**Background**
Builders of buses, boats, generators and food equipment need a plain panel toggle switch that opens and closes one conductor and stays where it is left. It is fitted by hand, often in crowded panels, and worked by gloved fingers.

**Goals**
- Switch 15 A at 125 V AC, 50,000 times under load and 100,000 times in all.
- Never rest between ON and OFF. The positions differ by at least 25°.
- Switch at 3 to 10 N on the lever's tip, which stands at least 15 mm beyond the threaded end. The tip bears 113 N against its stop.
- Open the contacts by at least 3 mm.
- Warm the terminals by no more than 30 K at 15 A.

**Constraints**
- Panel: up to 6 mm thick, with a 12.7 mm hole. A key 1.7 mm wide reaches to 5.3 mm from the hole's centre, in the plane of throw. ON leans away from the key. Standard 15/32-32 switch nuts, 2 mm thick, must fit.
- Connections: two 6.35 x 0.8 mm push-on tabs, each bearing 88 N of pull and 96 N of push (IEC 61058-1).
- Room behind the panel: 32 x 18 mm, and 34 mm deep to the tab tips. Mass: 30 g at most.
- At least 2 mm of air between live parts and touchable metal, and a 1,000 V test.
- Dry side of the panel, -20 to 70 °C, with salt in the air.
- Volume: 500,000 a year. Works cost: 1.10 euros at most, nuts included.

The maker is a general electrical-components firm with moulding, die casting, presswork, bar turning, milling, cold heading, heat treatment, plating and assembly. Its suppliers offer springs, contacts, fasteners, ceramics, rubber parts and cut sheet.

**Design reasoning**

**1. What the brief asks of the inside**

Three load cases matter: the spring at every throw, 113 N on the bat, and receptacles pulled and pushed on the tabs. For 15 A I want at least 2.5 mm² of metal all along the current path, and about 2 N on the closed contacts. The lever must be dead metal or insulated from the live parts, since a hand is on it.

**2. One spring holds the lever and presses the contacts**

A flexing contact leaf could open 3 mm in this room. It gives no stable lever positions, though, so it needs a separate detent and spring. At 500,000 a year and 1.10 euros, I avoid those pieces.

Instead, a sprung plunger in the lever slides along a see-saw blade. The blade's slope drives the lever to its stop, and the same spring presses the contacts.

- The blade tilts 18° each way. Its track lies 1.2 mm below the rocking axis and the plunger's nose has a 0.8 mm radius, so the nose's centre passes 0.4 mm below the axis. A level blade is therefore unstable and snaps over just past the middle.
- The lever swings 15° each way.
- The spring has 0.45 mm wire, 3.0 mm outside diameter and 8.5 active coils, about 2.9 N/mm. From 10.5 mm free it is 8.2 mm long at rest: 2.3 x 2.9 = 6.7 N. In mid-throw it is 6.4 mm long and gives about 12 N. With its two end coils it closes up solid at 4.7 mm.
- At rest the nose presses 5.2 mm from the rocking axis and the contact lies at 9.4 mm. The sloping plunger gives 7.0 N square to the track, so the contact gets 7.0 x 5.2 / 9.4, or about 3.9 N before friction.
- In a body 2 mm lower, a 6.5-coil spring would give the contact 2.7 N, and only about 1.5 N at the slack end of the tolerances. At 15 A so light a contact can overheat. If the longer spring loses the same share, it still leaves 3.9 x 1.5 / 2.7, or about 2.2 N.

The sliding faces need grease. With a friction of 0.15, the nose resists with 12 x tan(18° + 8.5°) = 6 N at 19 mm from the pivot. That is 5.6 N at the tip's centre, 20.2 mm up, plus friction in the bore.

**3. Keeping the lever dead**

The plunger is flame-retardant nylon and is the only piece that touches both blade and lever. The lever ends 15.0 mm below its pivot, which leaves 2.7 mm of air to the blade at drawn sizes. Play and tolerances may take about 0.5 mm, so 2.2 mm remains. The base is 17.6 mm high for this: with walls 2 mm lower and a stem 1.1 mm shorter, the air would be 2.0 mm as drawn and about 1.5 mm at worst.

**4. A clamped body instead of a can**

A drawn 0.8 mm steel can round the body would weigh about 9 g, against 4 g for two flanges. Even with no separate lid, the switch would grow from 28 to about 32 g, over the limit. I use a U-shaped steel bracket 19.4 mm long, with four legs folded under the base. A separate 0.6 mm plate covers the ends that the bracket leaves open. No screws are needed, which also serves the price.

The base is phenolic, because it stays stiff under the clamp and near a hot contact. It is brittle, so nothing on it snaps or flexes. Its moulded channels key the terminals.

**5. The threaded neck**

Turning neck and bracket top in one piece needs bar of about 25 mm, over 50 g of brass each. A separate bushing takes about 13 g of 12 mm bar, so the price decides for two pieces. The bushing's thin collar is swaged under the bracket into eight scallops, which stop it turning.

The thread end stands 11.8 mm above the shoulder. With the hexagon nut down, its face is 2.5 mm up; a 6 mm panel and the front nut end at 10.5 mm. The keyway is 2.0 mm wide and 0.95 mm deep, on the end tab's side. Its floor lies 5.0 mm from the centre, so the 1.7 mm key, which reaches to 5.3 mm, goes in. With the bat leaning away from the key, the plunger presses down the blade's contact end: that is ON.

**6. Lever and pivot under 113 N**

The lever is free-cutting brass. Its neck, 4.9 mm thick, lies 17.6 mm below the load: 113 x 17.6 / 11.5 mm³ = 173 MPa, about half the yield of half-hard bar. The stem stops along a sloped wall inside the bushing, between 3.8 and 6.3 mm below the pivot. A hardened 1.95 mm pin carries the reaction in double shear.

**7. Current through metal joints only**

Phenolic shrinks with heat and age, so no contact pressure may pass through it. Each rivet through the floor has a 3.0 mm body, 1.8 mm long, with its terminal riveted against the lower shoulder. The centre rivet's upper shoulder takes the fulcrum, a brass U on which the blade rocks. The smallest full section is a 2.0 mm rivet end, 3.1 mm², or 4.8 A/mm².

The tabs are 0.8 mm brass. Under 88 N the foot bends from the rivet tail's edge, 1.2 mm from the tab's middle: 88 x 1.2 / 0.50 mm³ = 210 MPa, against about 350 MPa yield. The end tab is turned 90° from the centre tab, which leaves 9 mm between them for receptacles.

**8. Making it at 500,000 a year**

- Progressive dies: terminals, fulcrum and blade from strip. Holes stay clear of bends. Fulcrum and blade are silver plated, because current crosses their rocking contact.
- Press tools: cover plate and bracket in zinc-plated steel. The bracket's legs stay straight until closing.
- Bar automatics: lever and bushing, nickel plated, with cross holes and keyway as separate set-ups.
- Phenolic moulding: base, with 0.5° draft and every recess open along the pull.
- Injection moulding: plunger, with its gate on the spigot and a clean nose.
- Cold heading: centre rivet in copper and pivot pin in steel.
- Coiling, by a supplier: spring in music wire.
- Bought: both silver-alloy-faced contact rivets and the two standard nuts. Standard nuts also serve the price.

**9. Order of assembly**

1. Rivet the moving contact into the blade.
2. Rivet the centre rivet into the fulcrum. Lay the centre terminal in its channel, lower fulcrum and rivet into the well, and spin the lower end over.
3. Lay in the end terminal and set the fixed contact through it.
4. Swage the bushing into the bracket. The nest holds it by its keyway, since nothing on the bracket sets its angle.
5. Insert the lever and press in the pivot pin until it bottoms.
6. Grease the ridges and track, and hang the blade.
7. Plug the plunger into the spring and load both into the lever's greased bore.
8. Lay on the cover plate, lower the bracket with the lever tilted, and fold the legs.
9. Cycle, test continuity and insulation, and run on the nuts.

**10. Check against the brief**

| Target | Verdict |
|---|---|
| 15 A at 125 V; 50,000 and 100,000 operations | To be tested. The spring reaches about 1,080 MPa in mid-throw, with little fatigue margin; its life must be worked out from the wire's fatigue data before release |
| No rest midway; 25° | Swing met, 30°; snap-over to be tested |
| 3 to 10 N | Estimated 5.5 to 7.5 N greased; to be tested. Dry, it would be too stiff |
| Lever 15 mm beyond thread | Met, 17.3 mm when thrown |
| 113 N on tip | The lever's neck holds by the sum, 173 MPa; pin and stop to be tested |
| 3 mm opening | Met, 5.2 mm |
| 30 K rise | To be tested |
| Panel, key, ON direction, nuts | Met; takes up to 6.8 mm of panel with the front nut on full thread |
| Tabs | Size met, 6.35 x 0.8 mm |
| 88 N pull | The foot holds by the sum, 210 MPa; rivets, floor and folded legs to be tested |
| 96 N push | To be tested; by estimate the bracket yields from about 111 N, a thin margin. If it bends, its 0.8 mm sheet must be thicker |
| 32 x 18 x 34 mm | Met, 28.6 x 16.1 x 32.4 mm with the hexagon nut down |
| 30 g | Met, 28 g |
| 2 mm of air | Met by the sum: 2.7 mm at drawn sizes, about 2.2 mm with play and tolerances. The cover plate stands 4.1 mm off the raised blade |
| 1,000 V | To be tested |
| -20 to 70 °C, salt air | To be tested |
| 1.10 euros | Not costed; served by folded legs, the separate bushing and standard nuts. Pieces, plating and assembly are still to be priced |

Other trade-offs: contact force may fall to about 2.2 N at the slack end of the tolerances, little above my own 2 N aim; the test for 30 K must show whether that keeps the contacts cool, and if not, the spring must be redrawn for more force. The tabs' tapered tips need a coining station; a die without one leaves them square and harder to enter. The switch has no seal, so it relies on the panel's dry side.

design.py (build123d, millimetres) builds the pieces and their assembly, and ends with product, the parts list, where each made piece names the folder of its shop programs. Its other words: bodies: what moves as one, the first standing still; joins: how the copies of a body hold; joints: a tree, each at 0 in the pose drawn; after: joints that move first; holds_by: the pair that keeps a setting, or hand, or load; stops: copies that meet at the end of a range; followers: pushed along until they touch; springs: their two ends; order: each copy with the way it comes from, and how far; show: about six seconds of the product at work; stands: false if it is held, hung or bolted down; mounted: what a wall, door or bench holds; set: formed after fitting; comes_out: pulls right out; yearly: how many are made in a year; spec: the ratings, loads, sizes and flows of such a product.

FILE: design.py
"""Panel toggle switch, single pole, on-off, 15 A at 125 V AC. 

A sprung nylon plunger in the lever slides along a see-saw blade. Its nose rides below the blade's rocking axis, so the blade
snaps over just past mid-throw, and its slope drives the lever on to its stop.
The current runs: centre terminal, rivet, fulcrum, blade, contacts, end terminal."""
from math import cos, pi, radians, sin, sqrt, tan

from build123d import *


# Base, heights from its underside
BASE_L, BASE_W, BASE_H = 28.6, 14.2, 17.6  # the height keeps the lever and the cover plate off the live blade
BEVEL, BEVEL_R, DRAFT = 2.7, 1.0, 0.5
CHANNEL_W, MID_SEAT, END_SEAT, GROOVE_W = 4.9, 0.7, 2.3, 3.3
WALL, INNER_BEVEL, FLOOR, LEDGE_R = 1.5, 1.8, 4.1, 0.2
WELL_Z, WELL_PLAY, REST_X, REST_L, REST_W = 2.5, 0.3, 7.1, 3.0, 2.0  # the rest begins outside the nose, which so keeps the blade on its ridges

# Cover plate and bracket
PLATE_T, PLATE_W, PLATE_R, NOTCH_L = 0.6, 15.2, 2.5, 19.7
SLOT_L, SLOT_W = 15.0, 6.0  # the plunger passes with its spring free and the lever tilted
BRACKET_T, BRACKET_L, BRACKET_W, BRACKET_R = 0.8, 19.4, 16.1, 0.4
FLANGE_H, LEG_X, LEG_W = 15.6, 6.3, 3.0
LEG_IN = 2.6
BOSS_D, BOSS_H, BOSS_SLOPE, BOSS_R = 12.6, 0.6, 55, 0.2
CORNER_R = 0.3  # of stamped outlines

# Bushing: 15/32-32 UNS-2A, for a 12.7 mm panel hole with a key
THREAD_D, THREAD_P, BUSH_H, BUSH_CHAMFER = 11.9, 0.794, 11.8, 0.5
KEYWAY_W, KEYWAY_DEPTH, MOUTH_D = 2.0, 0.95, 9.2
KEYWAY_END = 1.6  # it ends above the shoulder, so that the collar has a full wall
SHOULDER_H = 0.5  # the thread runs out here, so that a whole face bears on the boss
BORE_D, MOUTH_DEPTH, PIVOT_DEPTH = 7.0, 3.2, 5.0
PIN_SEAT_D, PIN_STOP = 2.0, 4.8  # the pin's hole is blind, and ends so far past the axis
COLLAR_D, COLLAR_BORE, COLLAR_PLAY, LIP_D, LIP_H = 10.2, 9.2, 0.1, 11.5, 0.5  # swaged under the boss
SCALLOPS, SCALLOP_R, SCALLOP_DEPTH = 8, 0.5, 0.2  # in the bracket's hole; the swaged collar fills them

# Standard switch nuts: 15/32-32 UNS-2B; the hexagon takes a 9/16 inch spanner
NUT_H = 2.0
HEX_AF, HEX_CORNER_D, HEX_CHAMFER, HEX_TURN = 14.3, 16.1, 0.3, 40
RING_D, RING_TEETH, RING_TOOTH, RING_EDGE, RING_LIFT = 15.0, 56, 0.3, 0.5, 6.3

# Lever, lengths from the pivot
THROW = 15  # to each side
BAT_L, TIP_D = 23.0, 5.6
BALL_D, NECK_R, STEM_D, STEM_L, STEM_CHAMFER = 6.8, 0.6, 4.8, 15.0, 0.4
SOCKET_D, SOCKET_TOP, SOCKET_LEAD = 3.2, 2.0, 0.15  # its floor leaves a web of about 1 under the pin's hole
PIN_D, PIN_L, PIN_CHAMFER, KNURL_D, KNURL_L = 1.95, 9.8, 0.2, 2.15, 1.4  # the knurl stands out as on a 2 mm grooved pin, to grip a drilled hole
PIN_HOLE_D, PIN_LEAD_D = 2.05, 2.8
PLUNGER_D, PLUNGER_L, NOSE_R, NOSE_ANGLE = 3.1, 10.6, 0.8, 30  # guided over 4.8, and over 2.5 with the spring free
SPIGOT_D, SPIGOT_L, SPIGOT_LEAD = 2.15, 1.5, 0.2  # it is 0.05 tight in the spring's end coil
SPRING_D, SPRING_WIRE, SPRING_COILS, SPRING_FREE = 3.0, 0.45, 8.5, 10.5

# Terminals: 6.35 x 0.8 quick-connect tabs (UL 310)
TAB_T, TAB_W, TAB_L, TAB_CLIP = 0.8, 6.35, 7.9, 0.8
TAB_HOLE_D, TAB_HOLE_Z, TAB_LEAD = 1.9, 4.4, 10  # the tip's faces are coined to a lead-in of so many degrees
TERMINAL_H, NECK_W = 11.0, 4.7
TAB_OFFSET = 3.2  # from the rivet to the middle of the tab
TERMINAL_R, FOOT_END = 0.65, 2.7

# Contact set: about 4 N on the contacts when on, 5 mm between them when off
CONTACT_X, TILT = 9.4, 18  # the slope is steeper than the friction angle of even a dry nose
BLADE_T, BLADE_W, BLADE_KINK, BLADE_TAIL, BLADE_END, BLADE_R = 0.8, 4.4, 3.6, 3.8, 2.2, 14
SINK = 1.2  # of the blade's track below its rocking axis: more than the nose's radius, for the snap
EAR_W, EAR_ROOT, EAR_SLOPE, EAR_R, EAR_SPAN = 2.0, 2.9, 65, 0.65, 10.7
FULCRUM_T, FULCRUM_L, FULCRUM_W, FULCRUM_R = 0.6, 5.4, 10.3, 0.75
SADDLE_W, SADDLE_SLOPE, HORN_H = 2.6, 25, 1.0

# Rivets: each tail is spun over against a shoulder or head of metal, so that no contact pressure passes through the base
BODY_D, BODY_HOLE_D, RIVET_D, RIVET_HOLE_D = 3.0, 3.2, 1.9, 2.0
TAIL_D, TAIL_H = 4.0, 0.7  # it backs a terminal's foot up to its bend
SMALL_TAIL_D, SMALL_TAIL_H = 3.0, 0.5
HEAD_D, HEAD_H, HEAD_R, CROWN_R = 4.2, 0.7, 0.3, 10

# Heights in the product
BASE_Z = TERMINAL_H - MID_SEAT
PLATE_Z = BASE_Z + BASE_H
BRACKET_Z = PLATE_Z + PLATE_T
BUSH_Z = BRACKET_Z + BRACKET_T + BOSS_H
PIVOT_Z = BUSH_Z + BUSH_H - PIVOT_DEPTH
HEX_Z, RING_Z = BUSH_Z + SHOULDER_H, BUSH_Z + RING_LIFT
CONTACT_Z = BASE_Z + FLOOR + 2 * HEAD_H  # underside of the blade's low end
KINK = Vector(BLADE_KINK, 0, -SINK - BLADE_T / 2).rotate(Axis.Y, TILT)  # from the rocking axis to the corner of that end
RIDGE_Z = CONTACT_Z + BLADE_T / 2 - KINK.Z  # the blade rocks here

# Sizes that follow
FLANGE_Y = (BRACKET_W - BRACKET_T) / 2
BRACKET_FLAT = BRACKET_W - 2 * (BRACKET_T + BRACKET_R)
LEG_DROP = BRACKET_Z - BASE_Z - END_SEAT
RIDGE_H = RIDGE_Z - BASE_Z - WELL_Z
SADDLE_FALL = SADDLE_W / 2 * tan(radians(SADDLE_SLOPE))
BLADE_ARM = CONTACT_X - KINK.X  # from the kink to the contact
EAR_RUN = (SINK + BLADE_T) / tan(radians(EAR_SLOPE))
CURVE_X = KINK.X + (BLADE_R + BLADE_T / 2) * tan(radians(TILT / 2))  # the track's curve ends here
CURVE_CENTRE = Vector(-CURVE_X, 0, CONTACT_Z + BLADE_T + BLADE_R - PIVOT_Z).rotate(Axis.Y, -THROW)  # as the lever sees it
NOSE_REACH = sqrt((BLADE_R - NOSE_R) ** 2 - CURVE_CENTRE.X**2) - CURVE_CENTRE.Z
PLUNGER_TOP = NOSE_REACH + NOSE_R - PLUNGER_L
SPRING_L = PLUNGER_TOP - SOCKET_TOP

UP = (Align.CENTER, Align.CENTER, Align.MIN)
DOWN = (Align.CENTER, Align.CENTER, Align.MAX)
HANGING = (Align.CENTER, Align.MAX)


def bevelled(length, width, bevel, radius):
    """A rectangle with bevelled, rounded corners."""
    with BuildSketch() as plan:
        Rectangle(length, width)
        chamfer(plan.vertices(), bevel)
        fillet(plan.vertices(), radius)
    return plan.sketch


def bent(points, thickness, radius):
    """The section of a strip that is bent along a middle line, with this inner radius."""
    with BuildSketch() as section:
        with BuildLine():
            FilletPolyline(*points, radius=radius + thickness / 2)
        trace(line_width=thickness)
    return section.sketch


def make_base():
    with BuildPart() as base:
        with BuildSketch(Plane.XY.offset(BASE_H)):
            add(bevelled(BASE_L, BASE_W, BEVEL, BEVEL_R))
        extrude(amount=-BASE_H, taper=DRAFT)
        with BuildSketch(Plane.XY.offset(BASE_H)):
            add(bevelled(BASE_L - 2 * WALL, BASE_W - 2 * WALL, INNER_BEVEL, BEVEL_R))
        extrude(amount=FLOOR - BASE_H, taper=DRAFT, mode=Mode.SUBTRACT)
        # Well that keys the fulcrum
        with BuildSketch(Plane.XY.offset(WELL_Z)):
            Rectangle(FULCRUM_L + WELL_PLAY, FULCRUM_W + WELL_PLAY)
        extrude(amount=FLOOR - WELL_Z, taper=-DRAFT, mode=Mode.SUBTRACT)
        # Rest that the blade's tail lands on when off
        with BuildSketch(Plane.XY.offset(FLOOR)):
            with Locations((REST_X, 0)):
                RectangleRounded(REST_L, REST_W, REST_W / 4)
        extrude(amount=CONTACT_Z - BASE_Z - FLOOR, taper=DRAFT)
        # Channel that keys the centre terminal
        with BuildSketch(Plane.XY.offset(MID_SEAT)):
            Rectangle(CHANNEL_W, BASE_W)
        extrude(amount=-MID_SEAT, taper=-DRAFT, mode=Mode.SUBTRACT)
        # Grooves for the bracket's legs, and a terminal's channel at each end
        with BuildSketch(Plane.XY.offset(END_SEAT)):
            with GridLocations(2 * LEG_X, 0, 2, 1):
                Rectangle(GROOVE_W, BASE_W)
            with GridLocations(BASE_L, 0, 2, 1):
                Rectangle(BASE_L - 2 * LEG_X, CHANNEL_W)
        extrude(amount=-END_SEAT, taper=-DRAFT, mode=Mode.SUBTRACT)
        ledges = base.edges().filter_by(Axis.X).filter_by_position(Axis.Z, END_SEAT - 0.01, END_SEAT + 0.01)
        fillet([e for e in ledges if abs(e.center().Y) > CHANNEL_W], LEDGE_R)
        with Locations((0, 0, FLOOR), (-CONTACT_X, 0, FLOOR)):
            Hole(BODY_HOLE_D / 2)
    return base.part


def make_cover_plate():
    with BuildPart() as plate:
        with BuildSketch():
            add(bevelled(BASE_L, PLATE_W, BEVEL, PLATE_R))
            # The bracket's flanges lie in these notches and locate the plate
            with GridLocations(0, BRACKET_W, 1, 2):
                RectangleRounded(NOTCH_L, BRACKET_W - BRACKET_FLAT, CORNER_R, mode=Mode.SUBTRACT)
            SlotOverall(SLOT_L, SLOT_W, mode=Mode.SUBTRACT)
        extrude(amount=PLATE_T)
    return plate.part


def bracket_form(length, leg):
    """The formed sheet: a U with a round boss, in whose hollow the bushing's lip lies."""
    t = BRACKET_T
    half = [(FLANGE_Y, t / 2), *leg]
    brow = BOSS_D / 2 - t / 2 * tan(radians(BOSS_SLOPE / 2))
    foot, rim = brow + BOSS_H / tan(radians(BOSS_SLOPE)), BRACKET_FLAT / 2 - 0.02
    with BuildPart() as form:
        with BuildSketch(Plane.YZ):
            add(bent([(-y, z) for y, z in half[::-1]] + half, t, BRACKET_R))
        extrude(amount=length / 2, both=True)
        Cylinder(rim, t, align=UP, mode=Mode.SUBTRACT)
        with BuildSketch(Plane.XZ):
            add(bent([(0, BOSS_H + t / 2), (brow, BOSS_H + t / 2), (foot, t / 2), (rim, t / 2)], t, BOSS_R))
        revolve(axis=Axis.Z)
    return form.part


def collar_hole():
    """The bracket's hole: its scallops keep the swaged bushing from turning."""
    r = (COLLAR_D + COLLAR_PLAY) / 2
    with BuildSketch() as hole:
        Circle(r)
        with PolarLocations(r + SCALLOP_DEPTH - SCALLOP_R, SCALLOPS, start_angle=180 / SCALLOPS):
            Circle(SCALLOP_R)
    return hole.sketch


def make_bracket(folded=True):
    """Origin on the underside of the top. The legs stay straight until the switch is closed."""
    t = BRACKET_T
    toe, reach = -LEG_DROP - t / 2, LEG_IN - t / 2
    folded_leg = [(FLANGE_Y, toe), (FLANGE_Y - reach, toe)]
    straight_leg = [(FLANGE_Y, toe - reach + (2 - pi / 2) * (BRACKET_R + t / 2))]
    with BuildPart() as bracket:
        add(bracket_form(BRACKET_L, folded_leg if folded else straight_leg))
        # Outline of the flanges, each with two legs
        with BuildSketch(Plane.XZ) as flange:
            Rectangle(BRACKET_L, 2 * (FLANGE_H - t))
            with GridLocations(2 * LEG_X, 0, 2, 1):
                Rectangle(LEG_W, 2 * FLANGE_H, align=HANGING)
            fillet(flange.vertices(), CORNER_R)
        extrude(amount=BRACKET_W, both=True, mode=Mode.INTERSECT)
        with BuildSketch():
            add(collar_hole())
        extrude(amount=BOSS_H + t, mode=Mode.SUBTRACT)
    return bracket.part


# Below the ball the bushing's bore flares along the thrown stem: it is the lever's stop, and ends above the collar
FLARE_R = STEM_D / 2 / cos(radians(THROW)) + (BUSH_H - PIVOT_DEPTH - SHOULDER_H) * tan(radians(THROW))
FLARE_Z = SHOULDER_H + (FLARE_R - BORE_D / 2) / tan(radians(THROW))


def make_bushing(swaged=True):
    """Origin under the shoulder that bears on the boss. The collar is a plain tube until it is swaged."""
    r, collar, bore = THREAD_D / 2, COLLAR_D / 2, COLLAR_BORE / 2
    lip = [(bore, -BRACKET_T), (bore + LIP_H, -BRACKET_T - LIP_H), (LIP_D / 2, -BRACKET_T - LIP_H), (LIP_D / 2, -BRACKET_T), (collar, -BRACKET_T)]
    spread = pi * LIP_H * ((LIP_D / 2) ** 2 - (bore + LIP_H / 2) ** 2) + BRACKET_T * (collar_hole().area - pi * collar**2)
    tube = [(x, -BRACKET_T - spread / (pi * (collar**2 - bore**2))) for x in (bore, collar)]
    with BuildPart() as bushing:
        with BuildSketch(Plane.XZ):
            Polygon((bore, 0), *(lip if swaged else tube), (collar, 0), (r, 0), (r, BUSH_H - BUSH_CHAMFER), (r - BUSH_CHAMFER, BUSH_H),
                    (MOUTH_D / 2, BUSH_H), (BORE_D / 2, BUSH_H - MOUTH_DEPTH), (BORE_D / 2, FLARE_Z), (FLARE_R, SHOULDER_H), align=None)
        revolve(axis=Axis.Z)
        if swaged:
            with BuildSketch():
                add(collar_hole())
                Circle(bore, mode=Mode.SUBTRACT)
            extrude(amount=-BRACKET_T)
        with BuildSketch(Plane.YZ.offset(-r)):
            SlotCenterPoint((0, BUSH_H), (0, KEYWAY_END), KEYWAY_W)
        extrude(amount=KEYWAY_DEPTH, mode=Mode.SUBTRACT)
        # The pin goes in from the back and bottoms in the front wall, clear of the thread at both ends
        with Locations((0, -PIN_STOP, BUSH_H - PIVOT_DEPTH)):
            Cylinder(PIN_SEAT_D / 2, THREAD_D, rotation=(-90, 0, 0), align=UP, mode=Mode.SUBTRACT)
    return bushing.part


def make_lever():
    """Origin at the pivot, the bat along +z."""
    tip = BAT_L - TIP_D / 2
    with BuildPart() as lever:
        with BuildSketch(Plane.XZ) as profile:
            with BuildLine():
                Polyline((0, BAT_L), (0, -STEM_L), (STEM_D / 2, -STEM_L), (STEM_D / 2, 0), (TIP_D / 2, tip))
                RadiusArc((TIP_D / 2, tip), (0, BAT_L), -TIP_D / 2)
            make_face()
            Circle(BALL_D / 2)
            split(bisect_by=Plane.YZ)
            fillet([v for v in profile.vertices() if STEM_D / 4 < v.X < BALL_D / 2 - NECK_R and abs(v.Y) < BALL_D / 2], NECK_R)
        revolve(axis=Axis.Z)
        chamfer(lever.edges().filter_by(GeomType.CIRCLE).sort_by(Axis.Z)[0], STEM_CHAMFER)
        with Locations(Location((0, 0, -STEM_L), (180, 0, 0))):
            CounterSinkHole(SOCKET_D / 2, SOCKET_D / 2 + SOCKET_LEAD, STEM_L - SOCKET_TOP, 90)
        with Locations(Location((0, BALL_D / 2, 0), (-90, 0, 0))):
            CounterSinkHole(PIN_HOLE_D / 2, PIN_LEAD_D / 2, BALL_D, 90)
    return lever.part


def make_pivot_pin():
    """Origin at the leading end. Hardened; the other end is knurled, and bites into the bushing's hole."""
    with BuildPart() as pin:
        with BuildSketch(Plane.XZ):
            Polygon((0, 0), (PIN_D / 2 - PIN_CHAMFER, 0), (PIN_D / 2, PIN_CHAMFER), (PIN_D / 2, PIN_L - KNURL_L),
                    (KNURL_D / 2, PIN_L - KNURL_L + PIN_CHAMFER), (KNURL_D / 2, PIN_L), (0, PIN_L), align=None)
        revolve(axis=Axis.Z)
    return pin.part


def make_spring():
    with BuildPart() as spring:
        Cylinder(SPRING_D / 2, SPRING_L, align=UP)
        Hole(SPRING_D / 2 - SPRING_WIRE)
    return spring.part


def make_plunger():
    """Origin on the face that the spring bears on. It insulates the lever from the live blade."""
    r, spigot, angle = PLUNGER_D / 2, SPIGOT_D / 2, radians(NOSE_ANGLE)
    nose = (NOSE_R * cos(angle), NOSE_R * (1 - sin(angle)) - PLUNGER_L)
    with BuildPart() as plunger:
        with BuildSketch(Plane.XZ):
            with BuildLine():
                Polyline((0, -PLUNGER_L), (0, SPIGOT_L), (spigot - SPIGOT_LEAD, SPIGOT_L), (spigot, SPRING_WIRE), (spigot, 0), (r, 0),
                         (r, nose[1] + (r - nose[0]) / tan(angle)), nose)
                RadiusArc(nose, (0, -PLUNGER_L), NOSE_R)
            make_face()
        revolve(axis=Axis.Z)
    return plunger.part


def make_hex_nut():
    with BuildPart() as nut:
        Cylinder(HEX_CORNER_D / 2, NUT_H, align=UP)
        chamfer(nut.edges().filter_by(GeomType.CIRCLE), HEX_CHAMFER)
        with BuildSketch():
            RegularPolygon(HEX_AF / 2, 6, major_radius=False)
        extrude(amount=NUT_H, mode=Mode.INTERSECT)
        Hole(THREAD_D / 2)
    return nut.part


def make_knurled_nut():
    knurl = [Vector(RING_D / 2 - k % 2 * RING_TOOTH, 0).rotate(Axis.Z, 180 * k / RING_TEETH) for k in range(2 * RING_TEETH)]
    with BuildPart() as nut:
        Cylinder(RING_D / 2, NUT_H, align=UP)
        fillet(nut.edges().filter_by(GeomType.CIRCLE), RING_EDGE)
        with BuildSketch():
            Polygon(*knurl, align=None)
        extrude(amount=NUT_H, mode=Mode.INTERSECT)
        Hole(THREAD_D / 2)
    return nut.part


def make_terminal():
    """Origin at the rivet, on the foot's upper face; the tab hangs on the -y side."""
    with BuildPart() as terminal:
        with BuildSketch(Plane.YZ):
            add(bent([(FOOT_END, -TAB_T / 2), (-TAB_OFFSET, -TAB_T / 2), (-TAB_OFFSET, -TERMINAL_H)], TAB_T, TERMINAL_R))
            with Locations((-TAB_OFFSET, TAB_CLIP - TERMINAL_H)):
                Rectangle(2 * TAB_T, TAB_CLIP, align=HANGING, mode=Mode.SUBTRACT)
                Trapezoid(TAB_T, TAB_CLIP, 90 - TAB_LEAD, rotation=180, align=(Align.CENTER, Align.MIN))
        extrude(amount=TAB_W / 2, both=True)
        with BuildSketch(Plane.XZ) as outline:
            with Locations((0, TAB_L - TERMINAL_H)):
                Rectangle(TAB_W, TAB_L, align=HANGING)
                Rectangle(NECK_W, TAB_L)
            chamfer(outline.vertices().group_by(Axis.Y)[0], TAB_CLIP)
            fillet(outline.vertices(), CORNER_R)
        extrude(amount=2 * TAB_OFFSET, both=True, mode=Mode.INTERSECT)
        with Locations((0, -TAB_OFFSET, TAB_HOLE_Z - TERMINAL_H)):
            Cylinder(TAB_HOLE_D / 2, 2 * TAB_T, rotation=(90, 0, 0), mode=Mode.SUBTRACT)
        Hole(RIVET_HOLE_D / 2)
    return terminal.part


def make_fulcrum():
    """A U. Each upright has a saddle with a ridge, on which one ear of the blade rocks between two horns."""
    side, top, x = (FULCRUM_W - FULCRUM_T) / 2, RIDGE_H + HORN_H, SADDLE_W / 2
    with BuildPart() as fulcrum:
        with BuildSketch(Plane.YZ):
            add(bent([(-side, top), (-side, FULCRUM_T / 2), (side, FULCRUM_T / 2), (side, top)], FULCRUM_T, FULCRUM_R))
        extrude(amount=FULCRUM_L / 2, both=True)
        with BuildSketch(Plane.XZ):
            Polygon((0, RIDGE_H), (x, RIDGE_H - SADDLE_FALL), (x, top), (-x, top), (-x, RIDGE_H - SADDLE_FALL), align=None)
        extrude(amount=FULCRUM_W, both=True, mode=Mode.SUBTRACT)
        Hole(RIVET_HOLE_D / 2)
    return fulcrum.part


def make_blade():
    """Origin on the rocking axis, under the two raised ears. The track curves up to each end, so that the low end lies level."""
    mid = -SINK - BLADE_T / 2
    tip = Vector(-BLADE_KINK, mid) - Vector(BLADE_ARM + BLADE_END, 0).rotate(Axis.Z, -TILT)
    tail = Vector(BLADE_KINK, mid) + Vector(BLADE_TAIL, 0).rotate(Axis.Z, TILT)
    ear = [(EAR_ROOT, mid), (EAR_ROOT + EAR_RUN, BLADE_T / 2), (EAR_SPAN / 2, BLADE_T / 2)]
    with BuildPart() as blade:
        with BuildSketch(Plane.YZ):
            add(bent([(-y, z) for y, z in ear[::-1]] + ear, BLADE_T, EAR_R))
        extrude(amount=EAR_W / 2, both=True)
        fillet(blade.edges().filter_by(Axis.Z), CORNER_R)
        with BuildSketch(Plane.XZ):
            add(bent([tail, (BLADE_KINK, mid), (-BLADE_KINK, mid), tip], BLADE_T, BLADE_R))
        extrude(amount=BLADE_W / 2, both=True)
        with Locations(Rotation(0, TILT, 0) * Location((-CONTACT_X, 0, CONTACT_Z - RIDGE_Z))):
            Hole(RIVET_HOLE_D / 2)
    return blade.part


def tenon(grip, tail_d, tail_h, riveted=True):
    """A rivet's end, below its shoulder. It is straight until it is set; then it fills its hole."""
    with BuildPart() as end:
        if riveted:
            Cylinder(RIVET_HOLE_D / 2, grip, align=DOWN)
            with Locations((0, 0, -grip)):
                Cylinder(tail_d / 2, tail_h, align=DOWN)
        else:
            Cylinder(RIVET_D / 2, (RIVET_HOLE_D**2 * grip + tail_d**2 * tail_h) / RIVET_D**2, align=DOWN)
    return end.part

def make_centre_rivet(riveted=True):
    """Origin on the upper shoulder. One end is set in the fulcrum, the other in the terminal."""
    with BuildPart() as rivet:
        Cylinder(BODY_D / 2, WELL_Z - MID_SEAT, align=DOWN)
        add(tenon(FULCRUM_T, SMALL_TAIL_D, SMALL_TAIL_H, riveted), rotation=(180, 0, 0))
        with Locations((0, 0, MID_SEAT - WELL_Z)):
            add(tenon(TAB_T, TAIL_D, TAIL_H, riveted))
    return rivet.part


def make_fixed_contact():
    """Origin under the head. A bimetal contact rivet with a stepped shank, drawn as set."""
    with BuildPart() as contact:
        Cylinder(HEAD_D / 2, HEAD_H, align=UP)
        fillet(contact.edges().sort_by(Axis.Z)[-1], HEAD_R)
        Cylinder(BODY_D / 2, FLOOR - END_SEAT, align=DOWN)
        with Locations((0, 0, END_SEAT - FLOOR)):
            add(tenon(TAB_T, TAIL_D, TAIL_H))
    return contact.part

def make_moving_contact():
    """Origin under the head. A crowned bimetal contact rivet, drawn as set."""
    with BuildPart() as contact:
        Cylinder(HEAD_D / 2, HEAD_H, align=UP)
        with Locations((0, 0, HEAD_H - CROWN_R)):
            Sphere(CROWN_R, mode=Mode.INTERSECT)
        add(tenon(BLADE_T, SMALL_TAIL_D, SMALL_TAIL_H))
    return contact.part


LEVER_AT = Location((0, 0, PIVOT_Z), (0, THROW, 0))
SOCKET_AT = LEVER_AT * Location((0, 0, -SOCKET_TOP))
PLUNGER_AT = LEVER_AT * Location((0, 0, -PLUNGER_TOP))

if __name__ == "__main__":
    terminal = make_terminal()
    assembly = Compound(children=[
        Location((0, 0, BASE_Z)) * make_base(),  # Base-1
        Location((0, 0, BASE_Z + MID_SEAT)) * terminal,  # Terminal-1
        Location((-CONTACT_X, 0, BASE_Z + END_SEAT), (0, 0, -90)) * terminal,  # Terminal-2
        Location((0, 0, BASE_Z + WELL_Z)) * make_fulcrum(),  # Fulcrum-1
        Location((0, 0, BASE_Z + WELL_Z)) * make_centre_rivet(),  # Centre rivet-1
        Location((-CONTACT_X, 0, BASE_Z + FLOOR)) * make_fixed_contact(),  # Fixed contact-1
        Location((0, 0, RIDGE_Z), (0, -TILT, 0)) * make_blade(),  # Blade-1
        Location((-CONTACT_X, 0, CONTACT_Z), (180, 0, 0)) * make_moving_contact(),  # Moving contact-1
        Location((0, 0, PLATE_Z)) * make_cover_plate(),  # Cover plate-1
        Location((0, 0, BRACKET_Z)) * make_bracket(),  # Bracket-1
        Location((0, 0, BUSH_Z)) * make_bushing(),  # Bushing-1
        Location((0, -PIN_STOP, PIVOT_Z), (-90, 0, 0)) * make_pivot_pin(),  # Pivot pin-1
        LEVER_AT * make_lever(),  # Lever-1
        PLUNGER_AT * make_spring(),  # Spring-1
        PLUNGER_AT * make_plunger(),  # Plunger-1
        Location((0, 0, HEX_Z), (0, 0, HEX_TURN)) * make_hex_nut(),  # Hex nut-1
        Location((0, 0, RING_Z)) * make_knurled_nut(),  # Knurled nut-1
    ])

BAT = Vector(0, 0, 1).rotate(Axis.Y, THROW)
CHANGEOVER = 1  # the blade snaps over so many degrees past mid-throw
PER_MM = 360 / THREAD_P
HEX_OFF = (BUSH_Z + BUSH_H - HEX_Z) * PER_MM
RING_DOWN, RING_OFF = (HEX_Z + NUT_H - RING_Z) * PER_MM, (BUSH_Z + BUSH_H + NUT_H - RING_Z) * PER_MM
NUT_THREAD = [{"male": False, "d": THREAD_D, "pitch": THREAD_P, "from": [0, 0, 0], "to": [0, 0, NUT_H]}]

product = {
    "name": "Panel toggle switch, on-off",
    "yearly": 500000,
    "pieces": {
        "Base": {"folder": "base", "material": "bakelite", "finish": "black plastic"},
        "Terminal": {"folder": "terminal", "material": "brass C260", "finish": "brass"},
        "Fulcrum": {"folder": "fulcrum", "material": "brass C260", "finish": "silver"},
        "Centre rivet": {"folder": "centre_rivet", "material": "copper", "finish": "copper", "set": True},
        "Fixed contact": {"bought": "bimetal contact rivet 4.2 x 0.7, flat, stepped shank 3 / 1.9, AgSnO2 face 0.35 on copper, 15 A",
                          "material": "copper", "finish": "silver", "set": True},
        "Blade": {"folder": "blade", "material": "copper", "finish": "silver"},
        "Moving contact": {"bought": "bimetal contact rivet 4.2 x 0.7, crowned, shank 1.9, AgSnO2 face 0.35 on copper, 15 A",
                           "material": "copper", "finish": "silver", "set": True},
        "Cover plate": {"folder": "cover_plate", "material": "steel DC01", "finish": "zinc steel"},
        "Bracket": {"folder": "bracket", "material": "steel DC01", "finish": "zinc steel", "set": True},
        "Bushing": {"folder": "bushing", "material": "brass C260", "finish": "nickel", "set": True,
                    "threads": [{"male": True, "d": THREAD_D, "pitch": THREAD_P, "from": [0, 0, SHOULDER_H], "to": [0, 0, BUSH_H]}]},
        "Pivot pin": {"folder": "pivot_pin", "material": "bolt steel 23MnB4", "finish": "zinc steel"},
        "Lever": {"folder": "lever", "material": "brass C360", "finish": "nickel"},
        "Spring": {"folder": "spring", "material": "spring steel", "finish": "steel"},
        "Plunger": {"folder": "plunger", "material": "PA6 V0", "finish": "white plastic"},
        "Hex nut": {"bought": "hexagon switch nut 15/32-32 UNS-2B, 9/16 inch x 2, countersunk",
                    "material": "brass C360", "finish": "nickel", "threads": NUT_THREAD},
        "Knurled nut": {"bought": "knurled switch face nut 15/32-32 UNS-2B, 15 x 2, countersunk",
                        "material": "brass C360", "finish": "nickel", "threads": NUT_THREAD},
    },
    "bodies": {"frame": ["Base-1"], "lever": ["Lever-1", "Spring-1"], "plunger": ["Plunger-1"], "blade": ["Blade-1", "Moving contact-1"],
               "hex nut": ["Hex nut-1"], "knurled nut": ["Knurled nut-1"]},
    "joins": [
        ["Centre rivet-1", "Fulcrum-1", "stake"],
        ["Centre rivet-1", "Terminal-1", "stake"],  # the base's floor lies between terminal and fulcrum
        ["Fixed contact-1", "Terminal-2", "stake"],  # the base's floor lies between terminal and head
        ["Moving contact-1", "Blade-1", "stake"],
        ["Bushing-1", "Bracket-1", "stake"],
        ["Bracket-1", "Base-1", "stake"],  # four legs are folded under the base, not upset, and clamp the cover plate
        ["Pivot pin-1", "Bushing-1", "press"],
    ],
    "joints": [
        {"name": "throw", "type": "hinge", "on": "frame", "moves": "lever", "at": [0, 0, PIVOT_Z], "axis": [0, -1, 0],
         "range": [0, 2 * THROW], "holds_by": ["Plunger-1", "Blade-1"]},
        # Only the blade keeps the plunger in its socket; it travels 1.8 in use, and 3.0 if the contacts should weld
        {"name": "plunge", "type": "slide", "on": "lever", "moves": "plunger", "at": [0, 0, PIVOT_Z], "axis": BAT, "range": [0, 3.0]},
        {"name": "rock", "type": "hinge", "on": "frame", "moves": "blade", "at": [0, 0, RIDGE_Z], "axis": [0, 1, 0],
         "range": [0, 2 * TILT], "after": {"throw": THROW}, "holds_by": ["Plunger-1", "Blade-1"]},
        # Each nut runs the whole thread and comes off, the knurled one first; the hexagon stands at the thread's end, clear of the boss
        {"name": "depth", "type": "screw", "on": "frame", "moves": "hex nut", "at": [0, 0, HEX_Z], "axis": [0, 0, 1], "pitch": THREAD_P,
         "range": [0, HEX_OFF], "after": {"clamp": RING_OFF}, "comes_out": True},
        {"name": "clamp", "type": "screw", "on": "frame", "moves": "knurled nut", "at": [0, 0, RING_Z], "axis": [0, 0, 1], "pitch": THREAD_P,
         "range": [RING_DOWN, RING_OFF], "comes_out": True},
    ],
    "stops": [
        {"joint": "throw", "at": 0, "between": ["Lever-1", "Bushing-1"]},
        {"joint": "throw", "at": 2 * THROW, "between": ["Lever-1", "Bushing-1"]},
        {"joint": "rock", "at": 0, "between": ["Moving contact-1", "Fixed contact-1"]},
        {"joint": "rock", "at": 2 * TILT, "between": ["Blade-1", "Base-1"]},
        {"joint": "clamp", "at": RING_DOWN, "between": ["Knurled nut-1", "Hex nut-1"]},
    ],
    "followers": [{"joint": "plunge", "between": ["Plunger-1", "Blade-1"], "toward": -1}],
    "springs": [{"copy": "Spring-1", "from": ["lever", SOCKET_AT.position], "to": ["plunger", PLUNGER_AT.position]}],
    "order": [
        {"put": ["Base-1"]},
        {"put": ["Terminal-1", "Terminal-2"], "from": [0, 0, -1], "travel": 10},
        {"group": "post", "steps": [{"put": ["Fulcrum-1"]}, {"put": ["Centre rivet-1"], "from": [0, 0, -1], "travel": 6}]},
        {"put": ["@post"], "from": [0, 0, 1], "travel": 22},
        {"put": ["Fixed contact-1"], "from": [0, 0, 1], "travel": 22},
        {"group": "rocker", "steps": [{"put": ["Blade-1"]}, {"put": ["Moving contact-1"], "from": [0, 0, -1], "travel": 6}]},
        # 15 mg of synthetic contact grease goes on the fulcrum's ridges and the blade's track
        {"put": ["@rocker"], "from": [0, 0, 1], "travel": 15},
        {"put": ["Cover plate-1"], "from": [0, 0, 1], "travel": 8},
        {"group": "head", "steps": [
            {"put": ["Bracket-1"]},
            {"put": ["Bushing-1"], "from": [0, 0, 1], "travel": 8},
            {"put": ["Lever-1"], "from": BAT, "travel": 25},
            {"put": ["Pivot pin-1"], "from": [0, 1, 0], "travel": 14},
            # The plunger plugs into the spring; 5 mg of the grease in the socket eases it, and holds both until closing
            {"put": ["Spring-1"], "from": -BAT, "travel": 20},
            {"put": ["Plunger-1"], "from": -BAT, "travel": 12}]},
        {"put": ["@head"], "from": [0, 0, 1], "travel": 25},
        {"put": ["Hex nut-1"], "path": [[0, 0, BUSH_H + 1], BAT * BAT_L]},
        {"put": ["Knurled nut-1"], "path": [[0, 0, PIVOT_DEPTH + NUT_H], BAT * BAT_L]},
    ],
    "show": [
        {"move": {"throw": THROW + CHANGEOVER}, "seconds": 1.8},
        {"move": {"rock": 2 * TILT}, "seconds": 0.2},
        {"move": {"throw": 2 * THROW}, "seconds": 1},
        {"move": {"throw": THROW - CHANGEOVER}, "seconds": 1.8},
        {"move": {"rock": 0}, "seconds": 0.2},
        {"move": {"throw": 0}, "seconds": 1},
    ],
    "stands": False,
    # A panel, clamped between the two nuts, holds and earths the bushing and covers the tabs; it is not drawn
    "mounted": ["Bushing-1"],
    "spec": {
        "size": [BASE_L, BRACKET_W, None], "grams": 28,
        "volts": 125, "watts": 1875,  # the load that it switches, fused outside; it takes no power itself
        "mates": [["Bushing-1", "15/32-32"]],
        "work": [{"drive": "throw", "by": "finger", "out": "throw", "travel": 2 * THROW}],
        "loads": [{"on": "Lever-1", "newtons": 113, "way": [1, 0, 0], "at": LEVER_AT.position + BAT * (BAT_L - TIP_D / 2)},
                  # A receptacle is pulled off and pushed on (IEC 61058-1)
                  *[{"on": tab, "newtons": newtons, "way": [0, 0, z]} for tab in ("Terminal-1", "Terminal-2") for newtons, z in ((88, -1), (96, 1))]],
    },
}
